**Background**

We sell hobby electronics online to people who build small robots, model aircraft and moving displays. They ask for a sub-micro hobby servo: a small positioning motor that turns an arm to the angle its controller commands. It travels loose in a padded bag and is often fitted by a beginner. Returns come mostly from torn leads, burnt-out motors and output shafts pushed out of place. We expect to sell 500,000 a year. This is a cheap product, and cost comes first wherever the targets below are met.

**Goals**

- Turn 180° under control, with a positive stop shortly beyond each end.
- Move 60° in 0.09 s (667°/s) without load at 6 V.
- Give 0.147 N m at stall at 6 V, enough to hold 1.5 kg on a 10 mm arm, and 0.118 N m at 4.8 V. Duty is intermittent; a lasting load is about a third of stall.
- Keep lost motion at the arm under 3°.
- Survive an arm that stays blocked while a beginner works out what is wrong.

**Constraints**

- Mass with lead: 10 g at most.
- Mounting: drops into a panel opening of 23.5 × 12.3 mm and is held by two 2 mm screws 28.2 mm apart. At most 17 mm deep below the panel's face and 33 mm high in all.
- Arms: standard horns with 21 teeth, 4.7 mm across the teeth, held by a 2 mm screw.
- Fitting a horn: a thumb pushes down with 45 N. In use the horn pulls sideways with 14.7 N.
- Supply: 4.8 to 6 V, no more than 1 A.
- Command: a pulse of 1 to 2 ms at 50 Hz.
- Lead: at least 150 mm, ending in a plug for three 0.64 mm square pins at 2.54 mm pitch, in the order signal, supply, ground. It must stand being unplugged by the wire.
- Environment: dry, indoors or in fair weather. No sealing is asked for.

---

**A narrow window for the ratio**

I start with the motor, because the panel opening limits it most. With walls of about 1 mm, a 23.5 × 12.3 mm opening leaves roughly 21 × 10 mm inside. A common three-pole ferrite motor with two flats, 8 × 10 × 12 mm, fits across that width. It runs at 29,000 rpm free at 6 V and gives 0.9 mN m at stall on 0.8 A, inside the 1 A limit.

667°/s is 111 rpm, so the reduction may be at most 29,000 / 111 = 261. I assume 64% efficiency through the gears, so the torque asks for at least 0.147 / (0.0009 × 0.64) = 255. I aim between the two and settle on 257.

Lying down, the motor and its pinion would take 12 + 2.9 = 14.9 mm of the 21.1 mm inside length. That leaves about 6 mm for the position sensor and needs a crown gear as well. Standing with its shaft up, the motor takes 8 mm of length. It also sets the depth: 2.2 mm below its foot, 12 mm of motor and a 1 mm deck put the panel face 15.2 mm above the base.

**Four stages on two axles**

Three stages would need 6.35 to 1 each. On the 5.7 mm centres I have, a 9-tooth pinion and a 57-tooth wheel give a module of 0.173. The pinion's root is then about 1.2 mm across, which leaves 0.09 mm of plastic round a 1 mm axle. So I use four stages, 10:58, 9:38, 9:30 and 7:22. The ratios fall toward the output, so the teeth grow coarser as the load rises, from module 0.165 to 0.393.

The gears interleave in two stacks. The first and third turn on a fixed pin at x = 0.1; the second and the output share the sensor's axis at x = −5.6. That saves two more axles, at an overall height of 29.4 mm.

At stall the last mesh carries 0.147 / 0.00432 = 34 N, or 37.5 N along the line of pressure. It acts 6.5 mm above the deck's socket. A pin held only there would see 37.5 × 6.5 = 244 N mm, about 2,500 MPa at 1 mm diameter. With its top held in the cover as well, the moment is 37.5 × 6.5 × 2.2 / 8.7 = 62 N mm, or 630 MPa. Bearing steel at 60 HRC yields near 1,700 MPa and stands about 800 in repeated bending, so a hardened, ground shaft takes that.

The last three gears are acetal, and the first gear and motor pinion are nylon, all moulded. Metal for the last two gears is tempting. They weigh about 0.58 g in acetal and would weigh 3.5 g in brass, which takes a 9 g servo to about 12 g. I keep plastic and share the tooth thickness so that pinion and wheel are equally strong. My estimate for the worst teeth at stall is about 60 MPa, against 65 to 70 for acetal. That is thin and has to be tested.

**Knowing the angle, and stopping**

A magnetic sensor wouldn't wear, but it adds a magnet and a chip. A 5 kilohm potentiometer costs less, and its 1 mm hardened shaft also serves as the second gear's axle and the output gear's lower support. A flat on the shaft keys it to the output gear, 0.04 mm tight, so the sensor adds no play of its own there. It covers 220°, more than the 190° between the stops.

The upper bearing is plain: a 5.10 mm collar in a 5.16 mm bore. A hole through the cover's ceiling would be only 1.02 mm long, so I run a sleeve down to just above the teeth, 1.85 mm in all. A lug on the gear passes round this sleeve and meets a stop 95° either side of centre. They overlap by 0.63 × 1.2 mm. At 3.9 mm radius the stall torque gives 38 N, hence 50 MPa on the ABS in compression, under the 65 I allow.

**A case that holds the centres**

Two half-shells split lengthwise would be simple, but each axis would lie in the joint. The first mesh works only 0.32 mm deep, so it can't depend on how two shells meet. I make three ABS pieces instead. One deck in the middle piece centres the motor, gear pin and potentiometer; the drive goes in from below and the gears from above. At 500,000 a year all three are injection moulded, with about 1 mm walls eased to 0.85 mm beside the motor and wheels. Draft is half a degree, and one degree on the top cover's body.

Motor and potentiometer push onto crush ribs, so their seats need no close fit. Two 17 mm screws on one diagonal clamp all three pieces, and pegs locate the other two corners. Against four screws, that saves a million a year. The mounting tabs belong to the top cover, with their undersides on the upper seam.

**A thumb and a tugged lead**

A 45 N push on the spline must not load the gears. It passes from the floor of the output's bore into the shaft, through the potentiometer and its two feet, and through the board into two ribs of the bottom cover. The board bears on 0.8 × 1.0 mm of each rib, so the mean pressure is 45 / 1.6 = 28 MPa. The feet overlap the ribs by only 0.35 mm, so near the inner edges it can approach 45 / 0.7 = 64 MPa.

The lead leaves between a tongue of the middle case and a sloping face of the bottom cover. They close to 0.9 mm on 1.1 mm cores, an 18% squeeze, so the grip is meant to take a tug before the solder does. The slot's sides lean 3°, which lets the two mould halves shut against each other there without a slide.

The board lies under the potentiometer, beside the motor. It carries a small controller and a four-transistor bridge. After 8 s of stall the controller cuts the drive to a third. Winding heat then falls from 6 × 0.8 = 4.8 W to about (0.8 / 3)² × 7.5 = 0.5 W.

**Building it**

The pinion is pressed on the motor first; its 2.8 mm hub passes the deck's 3.62 mm pilot. Motor and potentiometer go in from below, and one small screw holds the potentiometer. Next come the pin and the first, second and third gears, greased. The output gear is pressed home with an anvil under the shaft. The top cover traps the stack.

The board arrives programmed, with lead and motor wires attached. Three pins and two motor tags are soldered from the open side. The bottom cover closes on the lead, and two screws finish the case. Undoing them gives access to the gears, but the potentiometer and board stay soldered together.

**Against the brief**

- Travel: stops at ±95° leave room for ±90° under control. The controlled angle, and the stops under an impact at full speed, are to be tested.
- Speed: 29,000 / 257 = 113 rpm, or 60° in 0.089 s. That leaves under 2% for friction and for starting from rest, so the target is missed with this motor. Before release the motor needs a winding with at least the same 0.9 mN m, faster by as much as friction and the run-up take. Stall current and heat rise in step, and only 0.2 A is left below the limit. That allows at most 0.2 / 0.8 = 25% more speed; whether it is enough has to be measured on a sample.
- Torque: 0.9 × 257 × 0.64 = 148 mN m at 6 V and 118 at 4.8 V. There is almost no margin, and it rests on the assumed efficiency. The lead's two 28 AWG cores alone drop about 0.8 × 0.08 = 0.06 V, or 1%, which leaves 146 at 6 V, just short. The new winding must make up this and the bridge's drop. To be tested.
- Lost motion: estimated at 2.5°. To be tested.
- Blocked arm: to be tested. The full 1.5 kg is held for 8 s only. The test needs the faster winding, which at the current limit turns 6 × 1 = 6 W into heat during those 8 s, not 4.8 W. A lasting load of a third is to be tested too.
- Mass: estimated at 9 g. To be weighed.
- Panel: the body fits, 23.1 × 11.9 mm at its widest and 0.2 mm clear on each side. The lead leaves at one end and has to fold under the base to pass the opening; to be tested. The holes are 28.2 mm apart and 2.2 mm across, as at 2.0 mm they would give a 2 mm screw no clearance. That still leaves (32 − 28.2 − 2.2) / 2 = 0.8 mm to the tab's end.
- Depth and height: met, 15.2 and 29.4 mm; the lead, laid flat under the base, adds 1.1 mm to each, for 16.3 of 17 mm and 30.5 of 33 mm.
- Horn: met, 21 teeth, 4.7 mm across, with a pilot for a 2 mm screw.
- Thumb push: to be tested. Besides the ribs, the shaft's chamfered tip presses on the acetal with about 45 / 0.5 = 90 MPa. That is above its yield, though the hub confines it. The tip needs a smaller chamfer and the bore a step on the shoulder of the shaft's flat, which brings it toward 45 / 0.785 = 57 MPa. The feet must reach further over the ribs, as 64 MPa is all but the 65 I allow on ABS.
- Side pull: to be tested on the potentiometer's shaft.
- Supply and command: 0.8 A at stall is inside the limit, and the faster winding must stay there too, but a plain reversal at full speed would briefly draw nearly twice the stall current, which is over it. So the controller's program shorts the motor through the bridge first, until it has stopped; that keeps the braking current out of the supply but makes each reversal a little slower. Current and pulse response are to be tested.
- Environment: met for dry use; the case has no seals, and none are asked for.
- Lead and plug: met, over 180 mm against 150, with the pitch and order asked for. The tug is to be tested.
- Cost: not costed.

The changes named above are not yet in the model: it still has the slower motor winding, and the shaft's tip, bore and feet that need more bearing.

Some weak spots stay open. There is no clutch, so a forced horn or many stalls can strip the last two stages. Those gears need wider faces, for which the height leaves 33 − 30.5 = 2.5 mm. At the edges of the moulding tolerances some first-stage meshes, perhaps one in five while the nylon is dry, will run rough. That stage needs more than its 0.05 mm of backlash and tip clearance, or a closer position for the motor's pilot. A bare horn may come to rest about 1° off its command; the buyer has yet to say whether that serves.

design.py (build123d, millimetres) builds the pieces and their assembly, and ends with product, the parts list, where each made piece names the folder of its shop programs. Its other words: bodies: what moves as one, the first standing still; joins: how the copies of a body hold; joints: a tree, each at 0 in the pose drawn; couples: gears, screws, belts and cables; cables: drawn only; order: each copy with the way it comes from, and how far; show: about six seconds of the product at work; yearly: how many are made in a year; spec: the ratings, loads, sizes and flows of such a product; drives: what moves each axis; tools: tool points with their payload; tolerances: datums, sizes and fits that matter, by piece. Part 1 of 2:

FILE: design.py
"""Sub-micro hobby servo: three-piece case, four spur stages, potentiometer feedback, three-core lead."""

from math import acos, cos, pi, radians, sin, tan

from build123d import *


# Case: z rises from the base, x runs from the lead end to the motor end
CASE_L, CASE_W, CASE_R = 23.1, 11.9, 0.25
LOWER_SEAM, UPPER_SEAM, ROOF = 7.6, 15.2, 21.8
EDGE = 0.12
DRAFT, TOP_DRAFT = 0.5, 1.0
WALL, TOP_WALL, ROOF_T = 1.0, 1.05, 1.1
ROOM_L, ROOM_W = CASE_L - 2 * WALL, CASE_W - 2 * WALL
ROOM_CORNER = 2.55  # the filled corners carry the screws
SCALLOP_D = 10.2  # the walls are eased round the motor and the gears
RIB = 1.0
LEAD_IN, INSIDE_R = 0.3, 0.3
SLIP, RUN = 0.15, 0.04  # play on a diameter where mouldings slip together, and where a gear runs on steel
PILOT_PLAY, SPIGOT_PLAY = 0.02, 0.06  # where the deck centres motor and potentiometer, and the top cover
BACKING = 0.1  # between the bottom cover and what it traps
CRUSH_R, BITE = 0.4, 0.1  # round ribs in a seat, and how far the part flattens each
UNIT_PLAY = 0.03  # inside motor and potentiometer
# The fits of the gear train, under and over their drawn sizes; the mould inserts are lapped to suit after the first shots
BORE_BAND, SOCKET_BAND, PILOT_BAND = [-0.03, 0.03], [-0.01, 0.05], [-0.035, 0.035]
JOURNAL_BAND, SLEEVE_BAND = [-0.055, 0.02], [-0.02, 0.055]
AXIS_ZONE = 0.1  # of the motor's and the potentiometer's pilot, from the gear pin

# Axes
OUTPUT_X, PIN_X = -5.6, 0.1
MOTOR_X = 5.7

# Top cover
TURRET_D, TURRET_TOP = 11.6, 26.1
TURRET_T, TURRET_R = 1.02, 0.2  # wall and ceiling, and the inside corner between them
TURRET_CEILING = TURRET_TOP - TURRET_T
BLOCK_W, BLOCK_END, BLOCK_TOP = 5.3, 2.9, 25.2
BLOCK_T = 0.9
BLOCK_CEILING = BLOCK_TOP - BLOCK_T
PIN_BOSS_D, PIN_BOSS_BLEND = 2.8, 0.4
SLOPE_X, SLOPE_ANGLE, SLOPE_BLEND = 4.7, 7.5, 15
RECESS_FROM, RECESS_L, RECESS_W, RECESS_R, RECESS_DEPTH = 0.5, 5.1, 9.4, 0.5, 0.18
MARK_AT, MARK_D, MARK_DEPTH, MARK_PIP_D = 2.1, 2.0, 0.2, 0.6
TAB_SPAN, TAB_W, TAB_T = 32.0, 11.0, 1.6
TAB_HOLE_D, TAB_PITCH = 2.2, 28.2  # clears 2 mm mounting screws
PINION_POCKET_D = 3.95
SLEEVE_D = 6.4  # brings the output's bearing down to its teeth
STOP_ANGLE, STOP_ARC = 95, 30

# Middle case
SPIGOT_H, SPIGOT_T, SPIGOT_GAP, DECK_T = 0.5, 0.9, 7.0, 1.0  # the first gear runs in the spigot's gap
DECK_TOP = UPPER_SEAM
DECK_UNDER = DECK_TOP - DECK_T
SEAT_DEPTH = 2.7
SEAT_MOUTH = DECK_UNDER - SEAT_DEPTH
CORING_D, CORING_AT = 2.2, (-0.3, -3.5)
THRUST_D = 2.8  # under the first gear
CRADLE_R, CRADLE_ARC = 2.65, 220  # under the second gear
TONGUE_W, TONGUE_END, TONGUE_LEAN = 5.2, 3.1, 3  # the mould's halves shut on the leaning sides of its slot
JAW_ANGLE, JAW_GAP, JAW_W = 30, 0.9, 4.0  # tongue and bottom cover squeeze the lead between sloping jaws
MOTOR_RIB_Y, POT_RIBS = 2.0, 4
RIB_X, RIB_Y = 0.9, 4.35  # ribs that hold the board's inner end
RIB_L = 1.5  # each runs on into its fence
FENCE_Y = 4.2

# Bottom cover
BEVEL_X, BEVEL_ANGLE = -6.7, 30
RELIEF, RELIEF_R = 2.6, 1.0
RELIEF_H = {-1: 3.4, 1: 1.2}  # at the lead end and at the motor end
PEG_D, PEG_H = 1.25, 1.5
REST_X, REST_W = 2.5, 3.0  # rib under the motor
FOOT_RIB_Y = 4.0  # the ribs under the potentiometer's feet stop short of the bridge's transistors

# Case screws: two on one diagonal, locating pegs on the other
SCREW_HEAD_D, SCREW_HEAD_H = 2.3, 1.0
SCREW_D, SCREW_L, SCREW_PITCH, SCREW_CHAMFER = 1.2, 17, 0.54, 0.2
RECESS_CROSS = (1.3, 0.35, 0.6)  # length, width and depth
SCREW_INSET = 1.35
SCREW_X, SCREW_Y = CASE_L / 2 - SCREW_INSET, CASE_W / 2 - SCREW_INSET
SCREW_CORNERS, PEG_CORNERS = ((-1, 1), (1, -1)), ((-1, -1), (1, 1))
SCREW_HOLE_D, PILOT_D, PILOT_SPARE = 1.3, 0.95, 0.6

# Gear train, 257 : 1; each stage is (pinion teeth, wheel teeth, centre distance)
STAGES = [(10, 58, MOTOR_X - PIN_X), (9, 38, PIN_X - OUTPUT_X), (9, 30, PIN_X - OUTPUT_X), (7, 22, PIN_X - OUTPUT_X)]
MODULES = [2 * centres / (pinion + wheel) for pinion, wheel, centres in STAGES]
PRESSURE_ANGLE = 25
# Each stage's pinion tooth thickness, pinion addendum and wheel addendum, in modules.
# Pinion and wheel are equally strong, and the next tooth engages in time with all play taken up and the shafts bent by a stall
FORMS = [(1.88, 1.3, 0.66), (1.93, 1.3, 0.71), (1.8, 1.24, 0.75), (1.78, 1.19, 0.7)]
ROOT_ROUND = 0.3  # in modules
BACKLASHES, TIP_CLEARANCE = [0.05, 0.03, 0.03, 0.03], 0.05  # the first stage has room for its nylon to swell
FACES = [0.7, 0.9, 1.85, 4.05]  # of the wheels
END_PLAY = 0.07  # at each thrust face
WHEEL_GAPS = [0.4, 0.35, 0.25]  # wider than end play and tilt together
FIRST_Z = DECK_TOP + 0.45
SECOND_Z = FIRST_Z + FACES[0] + WHEEL_GAPS[0]
THIRD_Z = SECOND_Z + FACES[1] + WHEEL_GAPS[1]
OUTPUT_Z = THIRD_Z + FACES[2] + WHEEL_GAPS[2]
GATE_RADII = [2.8, 3.4, 2.2, 2.2]  # a ring of pin gates under each wheel, clear of its thrust face
GATES, GATE_D, GATE_PIP_H = 3, 0.5, 0.15
DIMPLE_D, DIMPLE_DEPTH = 1.3, 0.25  # keeps each gate's pip below the running face
PINION_FACE, PINION_CAP, PINION_HUB_D, PINION_HUB_H, PINION_GAP = 1.7, 0.5, 2.8, 0.6, 0.25
PINION_Z = FIRST_Z - PINION_GAP - PINION_HUB_H
PINION_BORE_DEPTH = PINION_HUB_H + PINION_FACE - PINION_CAP
PINION_PRESS = 0.02  # on the plain shaft
PIN_D, PIN_L, PIN_TOP = 1.0, 12, 25.4  # shut in between two blind sockets of its own size
PIN_L_BAND, PIN_END_ROOM = 0.1, 0.17  # each way on its length, and over its end

# Output gear
SPLINE_D, SPLINE_TOP, SPLINE_NOSE = 4.7, 29.4, 0.6
SPLINE_ROOT_D, SPLINE_TEETH = 4.3, 21  # for the 21-tooth horns of the 9 g class
COLLAR_D, COLLAR_TOP = 5.1, 26.4
JOURNAL_PLAY, OUTPUT_LIFT = 0.06, 0.1  # in the sleeve, and under it
SLEEVE_Z = OUTPUT_Z + FACES[3] + OUTPUT_LIFT
HORN_PILOT_D, HORN_PILOT_DEPTH = 1.6, 4.6  # for a 2 mm thread-forming horn screw
LUG_R, LUG_ARC, LUG_PLAY = 4.5, 45, 0.1
HUB_D, RIM_D, WEB_T, SPOKE_W = 3.2, 5.6, 1.3, 1.2
SHAFT_ENTRY = 3.9  # how far the potentiometer's shaft enters until it bottoms
SHAFT_PRESS, FLAT_PRESS = 0.01, 0.04  # on its diameter, and on its flat

# Motor, 8 x 10 x 12 flat can
MOTOR_D, MOTOR_FLATS, MOTOR_L, MOTOR_CAP = 10.0, 8.0, 12.0, 1.8
MOTOR_BUSH_D, MOTOR_BUSH_H, MOTOR_SHAFT_D = 3.6, 0.5, 0.8
KNURL_D, KNURL_ROOT_D, KNURL_TEETH = 0.85, 0.77, 10  # straight knurl in the pinion's hub only
MOTOR_TAG_Y, MOTOR_TAG_H = 3.6, 1.0
MOTOR_CAP_STEP, MOTOR_VENT_D, MOTOR_VENT_AT = 0.15, 1.2, (1.5, 3.0)
ROTOR_D, ROTOR_L, ROTOR_TOP, AIR_GAP = 5.6, 9.1, -1.05, 0.2
MOTOR_FOOT = DECK_UNDER - MOTOR_L

# Potentiometer, 5 kilohm
POT_D, POT_H, POT_BUSH_D = 9.0, 3.2, 3.4
POT_SHAFT_D, POT_FLAT, POT_FLAT_L = 1.0, 0.2, 1.8
POT_PEG_D, POT_PEG_X = 1.0, -3.3
POT_EAR, POT_SCREW_L = (5.1, 3.3), 4
POT_HUB_D, POT_FLOOR = 2.0, 0.9  # the shaft's hub runs in the bush, and stands on the floor under a push
POT_RIVET_D, POT_RIVET_H = 2.4, 0.4  # keeps the shaft in
POT_PIN_X, POT_PIN_PITCH, POT_PIN_W, POT_PIN_OUT = -3.4, 2.0, 0.6, 0.7  # pins that stand through the board
POT_FOOT_Y, POT_FOOT_W = 3.6, 0.75  # feet that stand on the board, over ribs of the bottom cover
TAG_W, TAG_T = 1.0, 0.25  # solder tags

# Control board; holes are (x, y) in the case
BOARD_X0, BOARD_X1, BOARD_W, BOARD_T, BOARD_CORNER = -10.45, 1.3, 9.6, 0.8, 2.55
LEAD_HOLES = [(0.1, k * 1.5) for k in (-1, 0, 1)]  # signal, supply, ground
MOTOR_HOLES = [(0.2, k * MOTOR_TAG_Y) for k in (1, -1)]
POT_HOLES = [(OUTPUT_X + POT_PIN_X, k * POT_PIN_PITCH) for k in (-1, 0, 1)]  # supply, wiper, ground
LEAD_HOLE_D, WIRE_HOLE_D, POT_HOLE_D = 0.7, 0.5, 0.85

# Lead and plug: a three-way servo plug for 0.64 square pins at 2.54 pitch
CORE_D = 1.1
LEAD_BEND = 3.9
WIRE_D, WIRE_BEND = 0.5, 1.9
PLUG_L, PLUG_W, PLUG_T, PLUG_R, PLUG_PITCH, PLUG_KEY = 13.8, 7.8, 2.6, 0.35, 2.54, 0.5
GRIP_L, GRIP_W, GRIP_T, GRIP_RAIL = 4.9, 8.2, 3.2, 0.6
WINDOW_FROM, WINDOW_TO, LATCH_TO, LATCH_W = 5.3, 10.3, 8.0, 1.4
CAVITY_W, CAVITY_H = 2.0, 1.8
PLUG_NOSE, PIN_ENTRY, HEADER_PIN, BARB_L, BARB_H = 0.6, 0.9, 0.64, 0.8, 0.4
CONTACT_W, CONTACT_T, CRIMP_X = 1.6, 0.2, 2.0
# Each part of a contact: where it begins, length, width and height
CONTACT_PARTS = {"sleeve crimp": (CRIMP_X, 1.2, CONTACT_W, 1.7), "wire crimp": (4.0, 2.6, 1.4, 1.3), "shoulder": (LATCH_TO, 0.9, 1.8, CAVITY_H),
                 "spring": (LATCH_TO, WINDOW_TO - LATCH_TO, 1.1, 1.5), "box": (WINDOW_TO, PLUG_L - PLUG_NOSE - WINDOW_TO, CONTACT_W, CAVITY_H)}
PLUG_XY, PLUG_HEADING, PLUG_ROLL = (-16.1, -33.7), -11, 18
# The middle core from the case to the plug: x, y, z, and the ribbon's twist from flat
LEAD_RUN = [
    (-14.0, 0.2, 1.8, 10), (-17.2, 1.9, 1.8, 55), (-18.9, 6.5, 1.8, 85), (-18.0, 12.0, 1.8, 90), (-15.5, 17.6, 1.8, 90),
    (-8.8, 25.0, 1.8, 90), (-0.5, 26.7, 1.8, 90), (10.1, 20.1, 1.8, 90), (18.2, 9.7, 1.8, 90), (24.7, -0.5, 1.8, 90),
    (29.3, -10.6, 1.8, 90), (25.5, -20.4, 1.8, 90), (16.1, -24.7, 1.8, 90), (4.5, -21.7, 1.8, 90), (-5.8, -13.3, 1.8, 90),
    (-16.6, -9.5, 1.8, 90), (-25.8, -13.6, 1.8, 90), (-29.0, -21.9, 1.9, 80), (-26.6, -28.6, 2.0, 65), (-22.4, -31.6, 2.3, 45),
]

TRAVEL, POT_TRAVEL = 90, 220

ON_FLOOR = (Align.CENTER, Align.CENTER, Align.MIN)
HANGING = (Align.CENTER, Align.CENTER, Align.MAX)


def taper(height):
    """What the draft takes off one side over a height."""
    return height * tan(radians(DRAFT))


def polar(radius, angle):
    return radius * cos(angle), radius * sin(angle)


def level(z, down=False):
    """A sketch plane at a height, facing up or down."""
    return Plane((0, 0, z), x_dir=(1, 0, 0), z_dir=(0, 0, -1 if down else 1))


def corners(which):
    return [(sx * SCREW_X, sy * SCREW_Y) for sx, sy in which]


def room_outline(plane, inset=0.0):
    """The inside of the case, with its four filled corners."""
    with BuildSketch(plane) as outline:
        Rectangle(ROOM_L - 2 * inset, ROOM_W - 2 * inset)
        chamfer(outline.vertices(), ROOM_CORNER - inset * (2 - 2**0.5))
    return outline.sketch


def sector(plane, x, inner, outer, middle, arc):
    """Part of a ring about (x, 0)."""
    ends = [radians(middle + k * arc / 2) for k in (-1, 0, 1)]
    at = lambda radius, angle: Vector(x, 0) + Vector(polar(radius, angle))
    with BuildSketch(plane) as ring:
        with BuildLine():
            for radius in (inner, outer):
                ThreePointArc(*(at(radius, angle) for angle in ends))
            for angle in ends[::2]:
                Line(at(inner, angle), at(outer, angle))
        make_face()
    return ring.sketch


def motor_outline(plane, x=0.0, grow=0.0):
    with BuildSketch(plane) as outline:
        with Locations((x, 0)):
            Circle((MOTOR_D + grow) / 2)
            Rectangle(MOTOR_FLATS + grow, 2 * MOTOR_D, mode=Mode.INTERSECT)
    return outline.sketch


def board_outline(plane):
    with BuildSketch(plane) as outline:
        with Locations(((BOARD_X0 + BOARD_X1) / 2, 0)):
            Rectangle(BOARD_X1 - BOARD_X0, BOARD_W)
        chamfer(outline.vertices().group_by(Axis.X)[0], BOARD_CORNER)
    return outline.sketch


def flatted_shaft(plane, press=0.0, flat_press=0.0):
    """The D section that keys the output gear to the potentiometer."""
    with BuildSketch(plane) as outline:
        Circle((POT_SHAFT_D - press) / 2)
        with Locations((POT_SHAFT_D / 2 - POT_FLAT - flat_press, 0)):
            Rectangle(POT_SHAFT_D, 2 * POT_SHAFT_D, align=(Align.MIN, Align.CENTER), mode=Mode.SUBTRACT)
    return outline.sketch


def crush_rib():
    """A round rib up a seat, with a lead-in at its foot."""
    with BuildPart() as rib:
        with BuildSketch(Plane.XZ):
            Polygon((0, 0), (CRUSH_R / 3, 0), (CRUSH_R, 2 * LEAD_IN), (CRUSH_R, SEAT_DEPTH), (0, SEAT_DEPTH), align=None)
        revolve(axis=Axis.Z)
    return rib.part


def teeth(plane, module, count, thickness, tip, mate_tip, turn=0.0):
    """Involute teeth with round roots; thickness, tip and the mate's tip are in modules at the pitch circle, and a tooth points along turn."""
    alpha, involute = radians(PRESSURE_ANGLE), lambda a: tan(a) - a
    pitch_r = module * count / 2
    base_r, tip_r, root_r = pitch_r * cos(alpha), pitch_r + tip * module, pitch_r - mate_tip * module - TIP_CLEARANCE
    start_r = root_r + ROOT_ROUND * module
    half = lambda r: thickness / count + involute(alpha) - involute(acos(min(base_r / r, 1)))
    radii = [start_r + (tip_r - start_r) * (k / 5) ** 1.3 for k in range(6)]
    step = 2 * pi / count
    with BuildSketch(plane) as outline:
        with BuildLine():
            for a in (radians(turn) + k * step for k in range(count)):
                rising, falling = ([polar(r, a + side * half(r)) for r in radii] for side in (-1, 1))
                Spline(*rising)
                ThreePointArc(rising[-1], polar(tip_r, a), falling[-1])
                Spline(*falling[::-1])
                ThreePointArc(falling[0], polar(root_r, a + step / 2), polar(start_r, a + step - half(start_r)))
        make_face()
    return outline.sketch


def wheel_teeth(plane, stage):
    """A stage's wheel, with a tooth on +x."""
    module, (pinion_tooth, pinion_tip, wheel_tip) = MODULES[stage], FORMS[stage]
    return teeth(plane, module, STAGES[stage][1], pi - pinion_tooth - BACKLASHES[stage] / module, wheel_tip, pinion_tip)


def pinion_teeth(plane, stage, facing):
    """A stage's pinion, with a gap facing its wheel."""
    count = STAGES[stage][0]
    return teeth(plane, MODULES[stage], count, *FORMS[stage], facing + 180 / count)


def gate_pip():
    """What a pin gate leaves on the floor of its dimple."""
    with BuildPart() as pip:
        with Locations((0, 0, DIMPLE_DEPTH)):
            Cone(GATE_D / 2, (GATE_D + EDGE) / 2, GATE_PIP_H, align=HANGING)
    return pip.part


def roof_slope(drop=0.0):
    """The plane on which the roof falls toward the motor end."""
    return Plane((SLOPE_X, 0, ROOF - drop), x_dir=(cos(radians(SLOPE_ANGLE)), 0, -sin(radians(SLOPE_ANGLE))),
                 z_dir=(sin(radians(SLOPE_ANGLE)), 0, cos(radians(SLOPE_ANGLE))))


def base_bevel(rise=0.0):
    """The plane on which the base rises toward the lead end."""
    normal = Vector(sin(radians(BEVEL_ANGLE)), 0, cos(radians(BEVEL_ANGLE)))
    return Plane(Vector(BEVEL_X, 0, 0) + normal * rise, z_dir=normal)


def lead_jaw(drop=0.0):
    """The plane of the tongue's end, which rises inward along its x."""
    along = Vector(cos(radians(JAW_ANGLE)), 0, sin(radians(JAW_ANGLE)))
    return Plane((-CASE_L / 2, 0, TONGUE_END), x_dir=along, z_dir=along.cross(Vector(0, 1, 0))).offset(-drop)


def tongue_outline(play=0.0):
    """The tongue, or its slot, seen from the lead end; it narrows downward from the seam."""
    with BuildSketch(Plane((-CASE_L / 2, 0, LOWER_SEAM), x_dir=(0, -1, 0), z_dir=(1, 0, 0))) as outline:
        Trapezoid(TONGUE_W + play, LOWER_SEAM, 90 - TONGUE_LEAN, align=(Align.CENTER, Align.MIN))
    return outline.sketch


def top_room():
    """The gear room inside the top cover, with the holes that open from it."""
    with BuildPart() as room:
        extrude(room_outline(level(UPPER_SEAM), TOP_WALL - WALL), ROOF - ROOF_T - UPPER_SEAM, taper=TOP_DRAFT)
        split(bisect_by=roof_slope(ROOF_T), keep=Keep.BOTTOM)
        fillet(room.edges().filter_by(lambda e: e.bounding_box().max.Z > UPPER_SEAM + EDGE and abs(e.center().X - SLOPE_X) + abs(e.center().Y) > ROOF_T), INSIDE_R)
        with BuildSketch(level(UPPER_SEAM)):
            with Locations((PIN_X, 0)):
                Circle(SCALLOP_D / 2)
        extrude(amount=OUTPUT_Z - UPPER_SEAM, taper=TOP_DRAFT)
        with BuildSketch(level(UPPER_SEAM)):
            with Locations((OUTPUT_X, 0)):
                Circle(SCALLOP_D / 2)
        extrude(amount=THIRD_Z - UPPER_SEAM, taper=TOP_DRAFT)
        with BuildSketch(level(THIRD_Z)):
            with Locations((OUTPUT_X, 0)):
                Circle(TURRET_D / 2 - TURRET_T + taper(ROOF - THIRD_Z))
        extrude(amount=TURRET_CEILING - THIRD_Z, taper=DRAFT)
        fillet(room.edges().group_by(Axis.Z)[-1], TURRET_R)
        # Sleeve of the output's bearing, two stops for its lug, and the boss round the pin's socket
        with Locations((OUTPUT_X, 0, SLEEVE_Z)):
            Cylinder(SLEEVE_D / 2, TURRET_CEILING - SLEEVE_Z, align=ON_FLOOR, mode=Mode.SUBTRACT)
        for side in (-1, 1):
            middle = side * (180 - STOP_ANGLE - LUG_ARC / 2 - STOP_ARC / 2)
            extrude(sector(level(BLOCK_CEILING), OUTPUT_X, COLLAR_D / 2, TURRET_D / 2, middle, STOP_ARC), TURRET_CEILING - BLOCK_CEILING, mode=Mode.SUBTRACT)
        with Locations((PIN_X, 0, BLOCK_CEILING)):
            Cylinder(PIN_BOSS_D / 2, TURRET_TOP - BLOCK_CEILING, align=ON_FLOOR, mode=Mode.SUBTRACT)
        with BuildSketch(level(ROOF - ROOF_T)):
            with Locations((PIN_X, 0)):
                Circle(PINION_POCKET_D / 2 + taper(BLOCK_CEILING - ROOF + ROOF_T))
        extrude(amount=BLOCK_CEILING - (ROOF - ROOF_T), taper=DRAFT)
        # Plain bearing of the output, with a lead-in from below
        with Locations((OUTPUT_X, 0, SLEEVE_Z)):
            Cylinder((COLLAR_D + JOURNAL_PLAY) / 2, TURRET_TOP - SLEEVE_Z, align=ON_FLOOR)
            Cone((COLLAR_D + JOURNAL_PLAY) / 2 + EDGE, (COLLAR_D + JOURNAL_PLAY) / 2, EDGE, align=ON_FLOOR)
        # Socket of the gear pin
        with Locations((PIN_X, 0, BLOCK_CEILING)):
            Cylinder(PIN_D / 2, PIN_TOP + PIN_END_ROOM - BLOCK_CEILING, align=ON_FLOOR)
            Cone(PIN_D / 2 + EDGE, PIN_D / 2, EDGE / 2, align=ON_FLOOR)
        # Screw pilots; those over the pegs only core out their corners
        for sx, sy in SCREW_CORNERS + PEG_CORNERS:
            with Locations((sx * SCREW_X, sy * SCREW_Y, UPPER_SEAM)):
                Cylinder(PILOT_D / 2, RELIEF_H[sx] + SCREW_L + PILOT_SPARE - UPPER_SEAM, align=ON_FLOOR)
                Cone(SCREW_HOLE_D / 2, PILOT_D / 2, LEAD_IN, align=ON_FLOOR)
    return room.part


def bottom_room():
    """The room inside the bottom cover, round its ribs and shelves."""
    with BuildPart() as room:
        extrude(room_outline(level(LOWER_SEAM, down=True)), LOWER_SEAM - WALL, taper=DRAFT)
        split(bisect_by=base_bevel(WALL), keep=Keep.TOP)
        fillet(room.edges().filter_by(lambda e: e.bounding_box().min.Z < LOWER_SEAM - EDGE), INSIDE_R)
        extrude(motor_outline(level(LOWER_SEAM, down=True), MOTOR_X, SCALLOP_D - MOTOR_D), LOWER_SEAM - MOTOR_FOOT, taper=DRAFT)
        # Shelves over the corner reliefs; those at the motor end back the motor
        for end, top in ((-1, RELIEF_H[-1] + WALL), (1, MOTOR_FOOT - BACKING)):
            with BuildSketch(level(0)):
                with Locations(*[(end * CASE_L / 2, side * CASE_W / 2) for side in (-1, 1)]):
                    RectangleRounded(2 * (RELIEF + WALL), 2 * (RELIEF + WALL), RELIEF_R + WALL)
            extrude(amount=top, mode=Mode.SUBTRACT)
        with Locations((REST_X, 0)):
            Box(RIB, REST_W, MOTOR_FOOT - BACKING, align=ON_FLOOR, mode=Mode.SUBTRACT)
        # Ribs under the board; those under the potentiometer's feet take a push on the spline
        with BuildSketch(level(0)):
            for x, y in ((RIB_X, RIB_Y), (OUTPUT_X, FOOT_RIB_Y)):
                with Locations(*[(x, side * CASE_W / 2) for side in (-1, 1)]):
                    Rectangle(RIB + 2 * taper(LOWER_SEAM), CASE_W - 2 * y + 2 * taper(LOWER_SEAM))
        extrude(amount=LOWER_SEAM, taper=DRAFT, mode=Mode.SUBTRACT)
    return room.part


def top_skin():
    """The outside of the top cover."""
    with BuildPart() as cover:
        # Body, with the roof falling toward the motor end
        with BuildSketch(level(UPPER_SEAM)):
            RectangleRounded(CASE_L, CASE_W, CASE_R)
        extrude(amount=ROOF - UPPER_SEAM, taper=TOP_DRAFT)
        split(bisect_by=roof_slope(), keep=Keep.BOTTOM)
        fillet(cover.edges().sort_by_distance((SLOPE_X, 0, ROOF))[0], SLOPE_BLEND)
        fillet(cover.edges().filter_by(lambda e: e.bounding_box().min.Z > UPPER_SEAM + EDGE and abs(e.center().X - SLOPE_X) + abs(e.center().Y) > CASE_W / 4), EDGE)
        # Mounting tabs
        with BuildPart():
            with BuildSketch(level(UPPER_SEAM)):
                RectangleRounded(TAB_SPAN, TAB_W, CASE_R)
            tabs = extrude(amount=TAB_T, taper=TOP_DRAFT)
            fillet(tabs.edges().group_by(Axis.Z)[-1], EDGE)
        with Locations(*[(side * TAB_PITCH / 2, 0, UPPER_SEAM + TAB_T) for side in (-1, 1)]):
            CounterSinkHole(TAB_HOLE_D / 2, TAB_HOLE_D / 2 + EDGE, counter_sink_angle=90)
        # Block over the last pinion
        with BuildPart():
            with BuildSketch(level(ROOF)):
                with Locations((BLOCK_END, 0)):
                    RectangleRounded(BLOCK_END - OUTPUT_X, BLOCK_W, CASE_R, align=(Align.MAX, Align.CENTER))
            block = extrude(amount=BLOCK_TOP - ROOF, taper=DRAFT)
            fillet(block.edges().group_by(Axis.Z)[-1], EDGE)
        # Turret, and the boss over the gear pin
        with BuildPart() as turret:
            with BuildSketch(level(ROOF - EDGE)):
                with Locations((OUTPUT_X, 0)):
                    Circle(TURRET_D / 2)
            extrude(amount=TURRET_TOP - ROOF + EDGE, taper=DRAFT)
            with Locations((PIN_X, 0, TURRET_TOP)):
                Cylinder(PIN_BOSS_D / 2, TURRET_TOP - BLOCK_CEILING, align=HANGING)
            fillet([turret.edges().sort_by_distance((PIN_X, side * PIN_BOSS_D / 2, BLOCK_TOP))[0] for side in (-1, 1)], PIN_BOSS_BLEND)
            fillet(turret.edges().group_by(Axis.Z)[-1], EDGE)
        # Recess and round mark in the sloping roof
        with BuildSketch(roof_slope()):
            with Locations((RECESS_FROM + RECESS_L / 2, 0)):
                RectangleRounded(RECESS_L, RECESS_W, RECESS_R)
        extrude(amount=-RECESS_DEPTH, taper=30, mode=Mode.SUBTRACT)
        with Locations(roof_slope().offset(-RECESS_DEPTH) * Location((MARK_AT, 0))):
            Cone(MARK_D / 2 - MARK_DEPTH / 2, MARK_D / 2, MARK_DEPTH, align=HANGING, mode=Mode.SUBTRACT)
            Cone(MARK_PIP_D / 2, MARK_PIP_D / 2 - MARK_DEPTH / 2, MARK_DEPTH, align=HANGING)
    return cover.part


def make_top_cover():
    with BuildPart() as cover:
        add(top_skin())
        add(top_room(), mode=Mode.SUBTRACT)
    return cover.part


def middle_skin():
    """The outside of the middle case, with the gear deck."""
    with BuildPart() as case:
        with BuildSketch(level(LOWER_SEAM)):
            RectangleRounded(CASE_L, CASE_W, CASE_R)
        extrude(amount=UPPER_SEAM - LOWER_SEAM, taper=DRAFT)
        chamfer(case.edges().group_by(Axis.Z)[-1], EDGE / 2)
        # A spigot round each end of the deck locates the top cover
        inset = TOP_WALL - WALL + SPIGOT_PLAY / 2
        with BuildPart() as spigot:
            extrude(room_outline(level(DECK_TOP), inset), SPIGOT_H)
            chamfer(spigot.edges().group_by(Axis.Z)[-1], LEAD_IN / 2)
            extrude(room_outline(level(DECK_TOP), inset + SPIGOT_T), SPIGOT_H, mode=Mode.SUBTRACT)
            with Locations((PIN_X, 0, DECK_TOP)):
                Box(SPIGOT_GAP, CASE_W, SPIGOT_H, align=ON_FLOOR, mode=Mode.SUBTRACT)
        # Thrust faces of the first and second gears, and the socket of the gear pin
        thrust = FIRST_Z - END_PLAY
        with Locations((PIN_X, 0, DECK_TOP)):
            Cylinder(THRUST_D / 2, thrust - DECK_TOP, align=ON_FLOOR)
        extrude(sector(level(DECK_TOP), OUTPUT_X, (POT_BUSH_D + PILOT_PLAY) / 2, CRADLE_R, 180, CRADLE_ARC), SECOND_Z - END_PLAY - DECK_TOP)
        with Locations((PIN_X, 0, thrust)):
            CounterSinkHole(PIN_D / 2, PIN_D / 2 + EDGE, thrust - (PIN_TOP - PIN_L), counter_sink_angle=60)
    return case.part


def make_middle_case():
    with BuildPart() as case:
        add(middle_skin())
        # Room under the deck, then the seats of motor and potentiometer
        with BuildPart(mode=Mode.SUBTRACT) as room:
            extrude(room_outline(level(LOWER_SEAM)), SEAT_MOUTH - LOWER_SEAM, taper=DRAFT)
            fillet(room.edges().filter_by(lambda e: e.center().Z > LOWER_SEAM + EDGE), INSIDE_R)
        extrude(motor_outline(level(LOWER_SEAM), MOTOR_X, SCALLOP_D - MOTOR_D), SEAT_MOUTH - LOWER_SEAM, taper=DRAFT, mode=Mode.SUBTRACT)
        mouth = SCALLOP_D - MOTOR_D - 2 * taper(SEAT_MOUTH - LOWER_SEAM)
        extrude(motor_outline(level(SEAT_MOUTH), MOTOR_X, mouth), SEAT_DEPTH, mode=Mode.SUBTRACT)
        with Locations((OUTPUT_X, 0, SEAT_MOUTH)):
            Cylinder((POT_D + SLIP) / 2, SEAT_DEPTH, align=ON_FLOOR, mode=Mode.SUBTRACT)
            Cone((POT_D + LEAD_IN) / 2, (POT_D + SLIP) / 2, LEAD_IN, align=ON_FLOOR, mode=Mode.SUBTRACT)
        # Crush ribs grip both
        rib, stand_off = crush_rib(), CRUSH_R - BITE
        with Locations((MOTOR_X, 0, SEAT_MOUTH)):
            with GridLocations(MOTOR_FLATS + 2 * stand_off, 2 * MOTOR_RIB_Y, 2, 2):
                add(rib)
            with PolarLocations(MOTOR_D / 2 + stand_off, 2, start_angle=90):
                add(rib)
        with Locations((OUTPUT_X, 0, SEAT_MOUTH)):
            with PolarLocations(POT_D / 2 + stand_off, POT_RIBS, start_angle=180 / POT_RIBS):
                add(rib)
        with Locations((*CORING_AT, SEAT_MOUTH)):
            Cylinder(CORING_D / 2, SEAT_DEPTH, align=ON_FLOOR, mode=Mode.SUBTRACT)
        # Pilot for the potentiometer's screw, right through the deck
        with Locations((OUTPUT_X + POT_EAR[0], POT_EAR[1], SEAT_MOUTH)):
            Cylinder(PILOT_D / 2, DECK_TOP - SEAT_MOUTH, align=ON_FLOOR, mode=Mode.SUBTRACT)
            Cone(SCREW_HOLE_D / 2, PILOT_D / 2, LEAD_IN, align=ON_FLOOR, mode=Mode.SUBTRACT)
        # Holes through the deck: the pilots of the motor's and the potentiometer's bush, and the hole of its peg
        for x, d in ((MOTOR_X, MOTOR_BUSH_D + PILOT_PLAY), (OUTPUT_X, POT_BUSH_D + PILOT_PLAY), (OUTPUT_X + POT_PEG_X, POT_PEG_D + SLIP)):
            with Locations((x, 0, DECK_UNDER)):
                Cylinder(d / 2, DECK_T, align=ON_FLOOR, mode=Mode.SUBTRACT)
                Cone(d / 2 + EDGE, d / 2, EDGE, align=ON_FLOOR, mode=Mode.SUBTRACT)
        # Ribs and fences at the board's inner end
        with BuildSketch(level(SEAT_MOUTH, down=True)):
            with Locations(*[(RIB_X - RIB / 2, side * (RIB_Y + RIB / 2)) for side in (-1, 1)]):
                Rectangle(RIB_L, RIB, align=(Align.MIN, Align.CENTER))
        extrude(amount=SEAT_MOUTH - LOWER_SEAM - BOARD_T - BACKING, taper=DRAFT)
        with BuildSketch(level(SEAT_MOUTH, down=True)):
            with Locations(*[(BOARD_X1 + SLIP + RIB / 2, side * (FENCE_Y + ROOM_W / 2 + WALL / 2) / 2) for side in (-1, 1)]):
                Rectangle(RIB, ROOM_W / 2 + WALL / 2 - FENCE_Y)
        extrude(amount=SEAT_MOUTH - LOWER_SEAM, taper=DRAFT)
        # Tongue, whose end is the upper jaw of the lead's grip
        with BuildPart() as tongue:
            with BuildSketch(level(LOWER_SEAM, down=True)):
                with Locations((-(CASE_L - WALL) / 2, 0)):
                    Rectangle(WALL, TONGUE_W)
            extrude(amount=LOWER_SEAM - TONGUE_END, taper=DRAFT)
            extrude(tongue_outline(), WALL, both=True, mode=Mode.INTERSECT)
            split(bisect_by=lead_jaw(), keep=Keep.TOP)
            chamfer(tongue.faces().sort_by(Axis.Z)[0].edges(), EDGE / 2)
        # Corner holes for screws and pegs
        with Locations(*[(x, y, LOWER_SEAM) for x, y in corners(SCREW_CORNERS + PEG_CORNERS)]):
            Cone(SCREW_HOLE_D / 2 + taper(UPPER_SEAM - LOWER_SEAM), SCREW_HOLE_D / 2, UPPER_SEAM - LOWER_SEAM, align=ON_FLOOR, mode=Mode.SUBTRACT)
    return case.part


def bottom_skin():
    """The outside of the bottom cover."""
    with BuildPart() as cover:
        with BuildSketch(level(LOWER_SEAM, down=True)):
            RectangleRounded(CASE_L, CASE_W, CASE_R)
        extrude(amount=LOWER_SEAM, taper=DRAFT)
        chamfer(cover.edges().group_by(Axis.Z)[-1], EDGE)
        split(bisect_by=base_bevel(), keep=Keep.TOP)
        # Corner reliefs for the screw heads
        for end, height in RELIEF_H.items():
            with BuildSketch(level(0)):
                with Locations(*[(end * CASE_L / 2, side * CASE_W / 2) for side in (-1, 1)]):
                    RectangleRounded(2 * RELIEF, 2 * RELIEF, RELIEF_R)
            extrude(amount=height, mode=Mode.SUBTRACT)
    return cover.part


def make_bottom_cover():
    with BuildPart() as cover:
        add(bottom_skin())
        add(bottom_room(), mode=Mode.SUBTRACT)
        # Slot for the tongue and way for the lead; their floor is the lower jaw of the grip
        with BuildPart(mode=Mode.SUBTRACT):
            with BuildSketch(level(LOWER_SEAM, down=True)):
                with Locations((-CASE_L / 2, 0)):
                    Rectangle(2 * (WALL + 2 * SLIP), TONGUE_W + SLIP)
                    Rectangle(2 * RELIEF, JAW_W)
            extrude(amount=LOWER_SEAM, taper=DRAFT)
            extrude(tongue_outline(SLIP), RELIEF, both=True, mode=Mode.INTERSECT)
            split(bisect_by=lead_jaw(JAW_GAP), keep=Keep.TOP)
        # Screw holes and locating pegs
        with Locations(*corners(SCREW_CORNERS)):
            Cylinder(SCREW_HOLE_D / 2, LOWER_SEAM, align=ON_FLOOR, mode=Mode.SUBTRACT)
        with Locations(*[(x, y, LOWER_SEAM) for x, y in corners(PEG_CORNERS)]):
            Cylinder(PEG_D / 2, PEG_H, align=ON_FLOOR)
        chamfer(cover.edges().group_by(Axis.Z)[-1], LEAD_IN / 2)
    return cover.part


def compound_gear(stage, height, facing, shaft):
    """The wheel of one stage under the pinion of the next."""
    with BuildPart() as gear:
        extrude(wheel_teeth(level(0), stage), FACES[stage])
        extrude(pinion_teeth(level(FACES[stage]), stage + 1, facing), height - FACES[stage])
        with Locations(level(0, down=True)):
            CounterSinkHole((shaft + RUN) / 2, (shaft + RUN) / 2 + EDGE, height, counter_sink_angle=90)
        with PolarLocations(GATE_RADII[stage], GATES):
            Cone(DIMPLE_D / 2, DIMPLE_D / 2 - EDGE, DIMPLE_DEPTH, align=ON_FLOOR, mode=Mode.SUBTRACT)
            add(gate_pip())
    return gear.part


def make_first_gear():
    return compound_gear(0, THIRD_Z - END_PLAY - FIRST_Z, 180, PIN_D)


def make_second_gear():
    return compound_gear(1, OUTPUT_Z - END_PLAY - SECOND_Z, 0, POT_SHAFT_D)


def make_third_gear():
    return compound_gear(2, BLOCK_CEILING - END_PLAY - THIRD_Z, 180, PIN_D)


def make_output_gear():
    face, collar, top = FACES[3], COLLAR_TOP - OUTPUT_Z, SPLINE_TOP - OUTPUT_Z
    with BuildPart() as gear:
        extrude(wheel_teeth(level(0), 3), face)
        # Journal, and the stop lug that runs round its sleeve
        with Locations((0, 0, face)):
            Cylinder(COLLAR_D / 2, collar - face, align=ON_FLOOR)
        extrude(sector(level(face), 0, SLEEVE_D / 2 + LUG_PLAY, LUG_R, 180, LUG_ARC), TURRET_CEILING - LUG_PLAY - OUTPUT_LIFT / 2 - OUTPUT_Z - face)
        # Spline for the horn, with a rounded nose
        with BuildPart():
            pitch = 2 * pi / SPLINE_TEETH
            form = ((SPLINE_ROOT_D, -0.38), (SPLINE_D, -0.16), (SPLINE_D, 0.16), (SPLINE_ROOT_D, 0.38))
            with BuildSketch(level(collar)):
                Polygon(*[polar(d / 2, (k + part) * pitch) for k in range(SPLINE_TEETH) for d, part in form], align=None)
            extrude(amount=top - collar)
            with BuildSketch(Plane.XZ) as envelope:
                with Locations((0, collar)):
                    Rectangle(SPLINE_D / 2 + EDGE / 2, top - collar, align=Align.MIN)
                fillet(envelope.vertices().group_by(Axis.Y)[-1].sort_by(Axis.X)[-1], SPLINE_NOSE)
            revolve(axis=Axis.Z, mode=Mode.INTERSECT)
        with Locations((0, 0, top)):
            CounterSinkHole(HORN_PILOT_D / 2, HORN_PILOT_D / 2 + LEAD_IN, HORN_PILOT_DEPTH, counter_sink_angle=90)
        # Cored from below, round a hub; three sunk spokes brace it and carry the gates
        with BuildPart(mode=Mode.SUBTRACT) as groove:
            with BuildSketch(level(0)):
                Circle(RIM_D / 2)
                Circle(HUB_D / 2, mode=Mode.SUBTRACT)
            extrude(amount=face - WEB_T)
            fillet(groove.edges().group_by(Axis.Z)[-1], INSIDE_R)
            with Locations((0, 0, DIMPLE_DEPTH)):
                with PolarLocations(GATE_RADII[3], GATES):
                    Box(RIM_D / 2, SPOKE_W, face, align=ON_FLOOR, mode=Mode.SUBTRACT)
        with PolarLocations(GATE_RADII[3], GATES):
            add(gate_pip())
        # The bore is round where the shaft bends most and a D above; its floor stands on the shaft's tip
        radius, round_part = (POT_SHAFT_D - SHAFT_PRESS) / 2, SHAFT_ENTRY - POT_FLAT_L + EDGE
        extrude(flatted_shaft(level(0), SHAFT_PRESS, FLAT_PRESS), SHAFT_ENTRY, mode=Mode.SUBTRACT)
        Cylinder(radius, round_part, align=ON_FLOOR, mode=Mode.SUBTRACT)
        Cone(radius + EDGE, radius, LEAD_IN, align=ON_FLOOR, mode=Mode.SUBTRACT)
        with Locations((0, 0, round_part)):
            Cone(radius, radius - POT_FLAT - EDGE, LEAD_IN, align=ON_FLOOR, mode=Mode.SUBTRACT)
    return gear.part


def make_motor_pinion():
    """The hub grips the knurl; the plain end of the shaft, a light press fit, backs the teeth and bottoms in the bore."""
    with BuildPart() as pinion:
        Cylinder(PINION_HUB_D / 2, PINION_HUB_H, align=ON_FLOOR)
        extrude(pinion_teeth(level(PINION_HUB_H), 0, 180), PINION_FACE)
        with Locations(level(0, down=True)):
            CounterSinkHole((MOTOR_SHAFT_D - PINION_PRESS) / 2, (KNURL_D + EDGE / 2) / 2, PINION_BORE_DEPTH, counter_sink_angle=60)
    return pinion.part


def make_control_board():
    """Lies with its parts toward the bottom cover, so its y is the case's -y."""
    with BuildPart() as board:
        extrude(board_outline(level(0)), BOARD_T)
        for holes, d in ((LEAD_HOLES, LEAD_HOLE_D), (MOTOR_HOLES, WIRE_HOLE_D), (POT_HOLES, POT_HOLE_D)):
            with Locations(*[(x, -y) for x, y in holes]):
                Hole(d / 2)
    return board.part


def make_motor():
    """Can and end cap; the front face is at z = 0."""
    with BuildPart() as motor:
        extrude(motor_outline(level(MOTOR_CAP - MOTOR_L)), MOTOR_L - MOTOR_CAP)
        fillet(motor.edges().group_by(Axis.Z)[-1], LEAD_IN)
        extrude(motor_outline(level(-MOTOR_L), grow=-2 * MOTOR_CAP_STEP), MOTOR_CAP)
        Cylinder(MOTOR_BUSH_D / 2, MOTOR_BUSH_H, align=ON_FLOOR)
        with GridLocations(2 * MOTOR_VENT_AT[0], 2 * MOTOR_VENT_AT[1], 2, 2):
            Cylinder(MOTOR_VENT_D / 2, -ROTOR_TOP, align=HANGING, mode=Mode.SUBTRACT)
        with Locations((0, 0, -MOTOR_L)):
            Cylinder(MOTOR_BUSH_D / 2, MOTOR_BUSH_H, align=HANGING)
            with Locations((0, MOTOR_TAG_Y), (0, -MOTOR_TAG_Y)):
                Box(TAG_W, TAG_T, MOTOR_TAG_H, align=HANGING)
            Cylinder((MOTOR_SHAFT_D + UNIT_PLAY) / 2, MOTOR_L + MOTOR_BUSH_H, align=ON_FLOOR, mode=Mode.SUBTRACT)
        with Locations((0, 0, ROTOR_TOP + UNIT_PLAY)):
            Cylinder(ROTOR_D / 2 + AIR_GAP, ROTOR_L + 2 * UNIT_PLAY, align=HANGING, mode=Mode.SUBTRACT)
    return motor.part


def make_motor_rotor():
    knurl, knurl_l = PINION_Z - DECK_UNDER, PINION_HUB_H - EDGE / 2
    with BuildPart() as rotor:
        with Locations((0, 0, knurl)):
            Cylinder(MOTOR_SHAFT_D / 2, knurl + MOTOR_L - UNIT_PLAY, align=HANGING)
        with BuildSketch(level(knurl)):
            Polygon(*[polar((KNURL_D, KNURL_ROOT_D)[k % 2] / 2, k * pi / KNURL_TEETH) for k in range(2 * KNURL_TEETH)], align=None)
        extrude(amount=knurl_l)
        with Locations((0, 0, knurl + knurl_l)):
            Cylinder(MOTOR_SHAFT_D / 2, PINION_BORE_DEPTH - knurl_l, align=ON_FLOOR)
        chamfer(rotor.edges().group_by(Axis.Z)[-1], EDGE / 2)
        with Locations((0, 0, ROTOR_TOP)):
            Cylinder(ROTOR_D / 2, ROTOR_L, align=HANGING)
    return rotor.part


def make_potentiometer():
    """Housing with bush, locating peg, screw ear, two feet and three pins; the face toward the deck is at z = 0."""
    stand = DECK_UNDER - POT_H - LOWER_SEAM - BOARD_T
    with BuildPart() as pot:
        Cylinder(POT_D / 2, POT_H, align=HANGING)
        chamfer(pot.edges().group_by(Axis.Z)[-1], LEAD_IN)
        Cylinder(POT_BUSH_D / 2, DECK_T, align=ON_FLOOR)
        with Locations((POT_PEG_X, 0)):
            Cylinder(POT_PEG_D / 2, DECK_T - LEAD_IN, align=ON_FLOOR)
        with BuildSketch(level(-POT_H)):
            SlotCenterPoint((POT_EAR[0] / 2, POT_EAR[1] / 2), POT_EAR, SCREW_HEAD_D)
            with Locations(POT_EAR):
                Circle(SCREW_HOLE_D / 2, mode=Mode.SUBTRACT)
        extrude(amount=POT_H - SEAT_DEPTH)
        with Locations(*[(0, side * (POT_FOOT_Y + POT_FOOT_W / 2), -POT_H) for side in (-1, 1)]):
            Box(RIB, POT_FOOT_W, stand, align=HANGING)
        with Locations(*[(POT_PIN_X, k * POT_PIN_PITCH, -POT_H) for k in (-1, 0, 1)]):
            Box(TAG_T, POT_PIN_W, stand + BOARD_T + POT_PIN_OUT, align=HANGING)
        chamfer(pot.edges().filter_by(Axis.X).group_by(Axis.Z)[0], POT_PIN_W / 3)
        with Locations((0, 0, DECK_T)):
            CounterBoreHole((POT_SHAFT_D + UNIT_PLAY) / 2, (POT_HUB_D + UNIT_PLAY) / 2, DECK_T + POT_H - POT_FLOOR)
    return pot.part


def make_potentiometer_shaft():
    flat = OUTPUT_Z + SHAFT_ENTRY - POT_FLAT_L - DECK_UNDER
    with BuildPart() as shaft:
        with Locations((0, 0, -POT_H - UNIT_PLAY)):
            Cylinder(POT_SHAFT_D / 2, flat + POT_H + UNIT_PLAY, align=ON_FLOOR)
            Cylinder(POT_RIVET_D / 2, POT_RIVET_H, align=HANGING)
        with Locations((0, 0, DECK_T)):
            Cylinder(POT_HUB_D / 2, DECK_T + POT_H - POT_FLOOR, align=HANGING)
        extrude(flatted_shaft(level(flat)), POT_FLAT_L)
        chamfer(shaft.edges().group_by(Axis.Z)[-1], EDGE / 2)
    return shaft.part


def make_gear_pin():
    with BuildPart() as pin:
        Cylinder(PIN_D / 2, PIN_L, align=ON_FLOOR)
        chamfer(pin.edges().filter_by(GeomType.CIRCLE), EDGE / 2)
    return pin.part


def tapping_screw(length):
    cross_l, cross_w, cross_depth = RECESS_CROSS
    with BuildPart() as screw:
        Cylinder(SCREW_HEAD_D / 2, SCREW_HEAD_H, align=ON_FLOOR)
        fillet(screw.edges().group_by(Axis.Z)[-1], SCREW_HEAD_H / 2)
        Cylinder(SCREW_D / 2, length, align=HANGING)
        chamfer(screw.edges().group_by(Axis.Z)[0], SCREW_CHAMFER)
        with BuildSketch(level(SCREW_HEAD_H)):
            for angle in (0, 90):
                Rectangle(cross_l, cross_w, rotation=angle)
        extrude(amount=-cross_depth, mode=Mode.SUBTRACT)
    return screw.part


def make_case_screw():
    return tapping_screw(SCREW_L)


def make_potentiometer_screw():
    return tapping_screw(POT_SCREW_L)


def make_plug_housing():
    """The wires enter at x = 0; the latch windows face +z."""
    ways = [k * PLUG_PITCH for k in (-1, 0, 1)]
    along = (Align.MIN, Align.CENTER, Align.CENTER)
    with BuildPart() as plug:
        Box(PLUG_L, PLUG_W, PLUG_T, align=along)
        fillet(plug.edges().filter_by(Axis.Z).group_by(Axis.X)[-1], PLUG_R)
        # Bevelled lower edges key it in its socket
        with Locations(*[Location((0, side * PLUG_W / 2, -PLUG_T / 2), (45, 0, 0)) for side in (-1, 1)]):
            Box(PLUG_L, PLUG_KEY, PLUG_KEY, align=along, mode=Mode.SUBTRACT)
        # Grip, with a rail down each side
        Box(GRIP_L, GRIP_W, PLUG_T, align=along)
        with Locations(*[(0, side * (GRIP_W - GRIP_RAIL) / 2, (PLUG_T - GRIP_T) / 2) for side in (-1, 1)]):
            Box(GRIP_L, GRIP_RAIL, GRIP_T, align=along)
        with Locations(*[(0, y) for y in ways]):
            Box(PLUG_L - PLUG_NOSE, CAVITY_W, CAVITY_H, align=along, mode=Mode.SUBTRACT)
            Box(PLUG_L, PIN_ENTRY, PIN_ENTRY, align=along, mode=Mode.SUBTRACT)
        # Window, with a latch finger over each way
        with BuildSketch(level(PLUG_T / 2)):
            with Locations(((WINDOW_FROM + WINDOW_TO) / 2, 0)):
                Rectangle(WINDOW_TO - WINDOW_FROM, 2 * PLUG_PITCH + CAVITY_W)
            with Locations(*[((WINDOW_FROM + LATCH_TO) / 2, y) for y in ways]):
                Rectangle(LATCH_TO - WINDOW_FROM, LATCH_W, mode=Mode.SUBTRACT)
        extrude(amount=-(PLUG_T - CAVITY_H) / 2 - LEAD_IN, mode=Mode.SUBTRACT)
        with Locations(((WINDOW_FROM + WINDOW_TO) / 2, 0, PLUG_T / 2)):
            Box(WINDOW_TO - WINDOW_FROM, PLUG_W, EDGE, align=HANGING, mode=Mode.SUBTRACT)
        with Locations(*[(LATCH_TO - BARB_L / 2, y, CAVITY_H / 2) for y in ways]):
            Box(BARB_L, LATCH_W, BARB_H, align=HANGING)
    return plug.part


def make_plug_contact():
    """Crimp socket, in the plug's coordinates; the housing's latch drops behind its shoulder."""
    along = (Align.MIN, Align.CENTER, Align.MIN)
    with BuildPart() as contact:
        with Locations((CRIMP_X, 0, -CAVITY_H / 2)):
            Box(WINDOW_TO - CRIMP_X, CONTACT_W, CONTACT_T, align=along)
        for start, *size in CONTACT_PARTS.values():
            with Locations((start, 0, -CAVITY_H / 2)):
                Box(*size, align=along)
        with Locations((LATCH_TO + CONTACT_T, 0, 0)):
            Box(PLUG_L - LATCH_TO, HEADER_PIN, HEADER_PIN, align=(Align.MIN, Align.CENTER, Align.CENTER), mode=Mode.SUBTRACT)
    return contact.part


PLUG_Z = GRIP_W / 2 * sin(radians(PLUG_ROLL)) + (GRIP_T - PLUG_T / 2) * cos(radians(PLUG_ROLL))

PLUG_PLACE = Location((*PLUG_XY, PLUG_Z), (0, 0, PLUG_HEADING)) * Location((0, 0, 0), (PLUG_ROLL, 0, 0))


def cable(d, finish, way):
    return {"d": d, "finish": finish, "through": [["case", list(Vector(at)), list(Vector(heading).normalized())] for at, heading in way]}


def lead_core(k, finish):
    """One core of the flat lead, from its hole in the board to its contact; k is 1 for signal, 0 for supply, -1 for ground."""
    x, y = LEAD_HOLES[1 - k]
    jaws, side = lead_jaw(JAW_GAP / 2), Vector(0, -k * CORE_D, 0)
    inner = jaws.origin + jaws.x_dir * WALL
    crest = inner + Vector(sin(radians(JAW_ANGLE)), 0, 1 - cos(radians(JAW_ANGLE))) * LEAD_BEND
    way = [((x, y, LOWER_SEAM), (0, 0, -1)), (Vector(x - LEAD_BEND, 0, LOWER_SEAM - LEAD_BEND) + side, (-1, 0, 0)),
           (crest + side, (-1, 0, 0)), (inner + side, -jaws.x_dir), (jaws.origin + side, -jaws.x_dir)]
    mouth, crimp = ((PLUG_PLACE * Location((along, k * PLUG_PITCH, 0))).position for along in (0, CRIMP_X))
    spine = [jaws.origin, *(Vector(p[:3]) for p in LEAD_RUN), PLUG_PLACE.position]
    points = [Vector(way[-1][0])]
    for before, here, after, (*_, twist) in zip(spine, spine[1:], spine[2:], LEAD_RUN):
        left = Vector(0, 0, 1).cross((here - before).normalized() + (after - here).normalized()).normalized()
        points.append(here + (left * cos(radians(twist)) + Vector(0, 0, sin(radians(twist)))) * (k * CORE_D))
    points.append(mouth)
    way += [(b, (b - a).normalized() * (c - b).length + (c - b).normalized() * (b - a).length) for a, b, c in zip(points, points[1:], points[2:])]
    way += [(mouth, (crimp - mouth).normalized() * 3 + (mouth - points[-2]).normalized()), (crimp, crimp - mouth)]
    return cable(CORE_D, finish, way)


def motor_wire(hole, finish):
    """From a tag of the motor along the floor, and up into the board."""
    x, y = hole
    z = MOTOR_FOOT - MOTOR_TAG_H / 2
    return cable(WIRE_D, finish, [((MOTOR_X - TAG_W / 2, y, z), (-1, 0, 0)), ((x + WIRE_BEND, y, z), (-1, 0, 0)),
                                  ((x, y, z + WIRE_BEND), (0, 0, 1)), ((x, y, LOWER_SEAM), (0, 0, 1))])


if __name__ == "__main__":
    screw, contact = make_case_screw(), make_plug_contact()
    assembly = Compound(children=[
        Location((0, 0, 0)) * make_middle_case(),  # Middle case-1
        Location((0, 0, 0)) * make_top_cover(),  # Top cover-1
        Location((0, 0, 0)) * make_bottom_cover(),  # Bottom cover-1
        Location((MOTOR_X, 0, DECK_UNDER)) * make_motor(),  # Motor-1
        Location((MOTOR_X, 0, DECK_UNDER)) * make_motor_rotor(),  # Motor rotor-1
        Location((MOTOR_X, 0, PINION_Z)) * make_motor_pinion(),  # Motor pinion-1
        Location((OUTPUT_X, 0, DECK_UNDER)) * make_potentiometer(),  # Potentiometer-1
        Location((OUTPUT_X, 0, DECK_UNDER)) * make_potentiometer_shaft(),  # Potentiometer shaft-1
        Location((OUTPUT_X + POT_EAR[0], POT_EAR[1], DECK_UNDER - POT_H), (180, 0, 0)) * make_potentiometer_screw(),  # Potentiometer screw-1
        Location((PIN_X, 0, PIN_TOP - PIN_L)) * make_gear_pin(),  # Gear pin-1
        Location((PIN_X, 0, FIRST_Z)) * make_first_gear(),  # First gear-1
        Location((OUTPUT_X, 0, SECOND_Z)) * make_second_gear(),  # Second gear-1
        Location((PIN_X, 0, THIRD_Z)) * make_third_gear(),  # Third gear-1
        Location((OUTPUT_X, 0, OUTPUT_Z)) * make_output_gear(),  # Output gear-1
        Location((0, 0, LOWER_SEAM + BOARD_T), (180, 0, 0)) * make_control_board(),  # Control board-1
        *[Location((sx * SCREW_X, sy * SCREW_Y, RELIEF_H[sx]), (180, 0, 0)) * screw for sx, sy in SCREW_CORNERS],  # Case screw
        PLUG_PLACE * make_plug_housing(),  # Plug housing-1
        *[PLUG_PLACE * Location((0, k * PLUG_PITCH, 0)) * contact for k in (1, 0, -1)],  # Plug contact
    ])

UP, DOWN = [0, 0, 1], [0, 0, -1]
MOTOR = f"DC motor 8 x 10 x 12, three-pole ferrite, 6 V, 29000 rpm free, 0.9 mN m and 0.8 A stalled, {MOTOR_SHAFT_D:g} mm shaft with knurl"
POT = f"servo potentiometer 9 mm with board pins, 5 kilohm linear, {POT_TRAVEL} degrees, {POT_SHAFT_D:g} mm steel shaft with flat, hardened 50 HRC"
PLUG = "servo plug, three-way, 2.54 mm pitch, 3 A, with gilt crimp sockets"
RATIOS = [-wheel / pinion for pinion, wheel, _ in STAGES]


def bought_screw(length, finish):
    return {"bought": f"thread-forming screw for plastics {SCREW_D} x {length}, pan head, cross recess, flat end", "material": "steel", "finish": finish,
            "threads": [{"male": True, "d": SCREW_D, "pitch": -SCREW_PITCH, "from": [0, 0, 0], "to": [0, 0, -length]}]}


def fit(x, z, d, band, **more):
    """A round face with a band of its own."""
    return {"at": [x, 0, z], "d": d, "size": band, **more}


product = {
    "name": "Sub-micro hobby servo",
    "yearly": 500000,
    "pieces": {
        "Top cover": {"folder": "top_cover", "material": "ABS", "finish": "#1d1a18 plastic"},
        "Middle case": {"folder": "middle_case", "material": "ABS", "finish": "#1d1a18 plastic"},
        "Bottom cover": {"folder": "bottom_cover", "material": "ABS", "finish": "#1d1a18 plastic"},
        "Motor pinion": {"folder": "motor_pinion", "material": "PA6", "finish": "white plastic"},
        "First gear": {"folder": "first_gear", "material": "PA6", "finish": "white plastic"},
        "Second gear": {"folder": "second_gear", "material": "acetal (POM)", "finish": "white plastic"},
        "Third gear": {"folder": "third_gear", "material": "acetal (POM)", "finish": "white plastic"},
        "Output gear": {"folder": "output_gear", "material": "acetal (POM)", "finish": "white plastic"},
        "Control board": {"folder": "control_board", "material": "FR4", "finish": "green plastic"},
        "Motor": {"bought": MOTOR, "material": "steel", "finish": "zinc steel", "grams": 2.3},
        "Motor rotor": {"bought": MOTOR, "material": "steel", "finish": "steel", "grams": 0.9},
        "Potentiometer": {"bought": POT, "material": "PBT-GF30", "finish": "black plastic", "grams": 0.45},
        "Potentiometer shaft": {"bought": POT, "material": "stainless steel 420", "finish": "steel", "grams": 0.15},
        "Potentiometer screw": bought_screw(POT_SCREW_L, "zinc steel"),
        "Gear pin": {"bought": f"precision shaft {PIN_D:g} h6 x {PIN_L} +-{PIN_L_BAND:g}, chamfered ends, hardened 60 HRC and ground", "material": "bearing steel 100Cr6", "finish": "steel"},
        "Case screw": bought_screw(SCREW_L, "blackened steel"),
        "Plug housing": {"bought": PLUG, "material": "PA6", "finish": "black plastic", "grams": 0.2},
        "Plug contact": {"bought": PLUG, "material": "brass", "finish": "gold", "grams": 0.06},
    },
    "tolerances": {
        "Middle case": {"datums": [[PIN_X, -RIB_Y, DECK_TOP], [PIN_X, 0, DECK_UNDER]],
                        "features": [fit(PIN_X, DECK_UNDER, PIN_D, SOCKET_BAND),
                                     *[fit(x, DECK_TOP - DECK_T / 2, d + PILOT_PLAY, PILOT_BAND, position=AXIS_ZONE) for x, d in ((OUTPUT_X, POT_BUSH_D), (MOTOR_X, MOTOR_BUSH_D))]]},
        "Top cover": {"features": [fit(PIN_X + PIN_D / 2, (BLOCK_CEILING + PIN_TOP) / 2, PIN_D, SOCKET_BAND), fit(OUTPUT_X, TURRET_CEILING, COLLAR_D + JOURNAL_PLAY, SLEEVE_BAND)]},
        "Motor pinion": {"features": [fit(0, PINION_HUB_H, MOTOR_SHAFT_D - PINION_PRESS, BORE_BAND)]},
        **{gear: {"features": [fit(0, FACES[0], shaft + RUN, BORE_BAND)]} for gear, shaft in (("First gear", PIN_D), ("Second gear", POT_SHAFT_D), ("Third gear", PIN_D))},
        "Output gear": {"features": [fit(0, FACES[0], POT_SHAFT_D - SHAFT_PRESS, BORE_BAND), fit(0, TURRET_CEILING - OUTPUT_Z, COLLAR_D, JOURNAL_BAND)]},
    },
    "bodies": {
        "case": ["Middle case-1", "Top cover-1", "Bottom cover-1"],
        "output": ["Output gear-1", "Potentiometer shaft-1"],
        "third gear": ["Third gear-1"],
        "second gear": ["Second gear-1"],
        "first gear": ["First gear-1"],
        "rotor": ["Motor rotor-1", "Motor pinion-1"],
    },
    # Motor and potentiometer sit on crush ribs, the pinion on a knurl, the output gear on a flat; the board on the potentiometer's pins
    "joins": [
        ["Motor-1", "Middle case-1", "press"],
        ["Potentiometer-1", "Middle case-1", "press"],
        ["Motor pinion-1", "Motor rotor-1", "press"],
        ["Output gear-1", "Potentiometer shaft-1", "press"],
        ["Control board-1", "Potentiometer-1", "solder"],
    ],
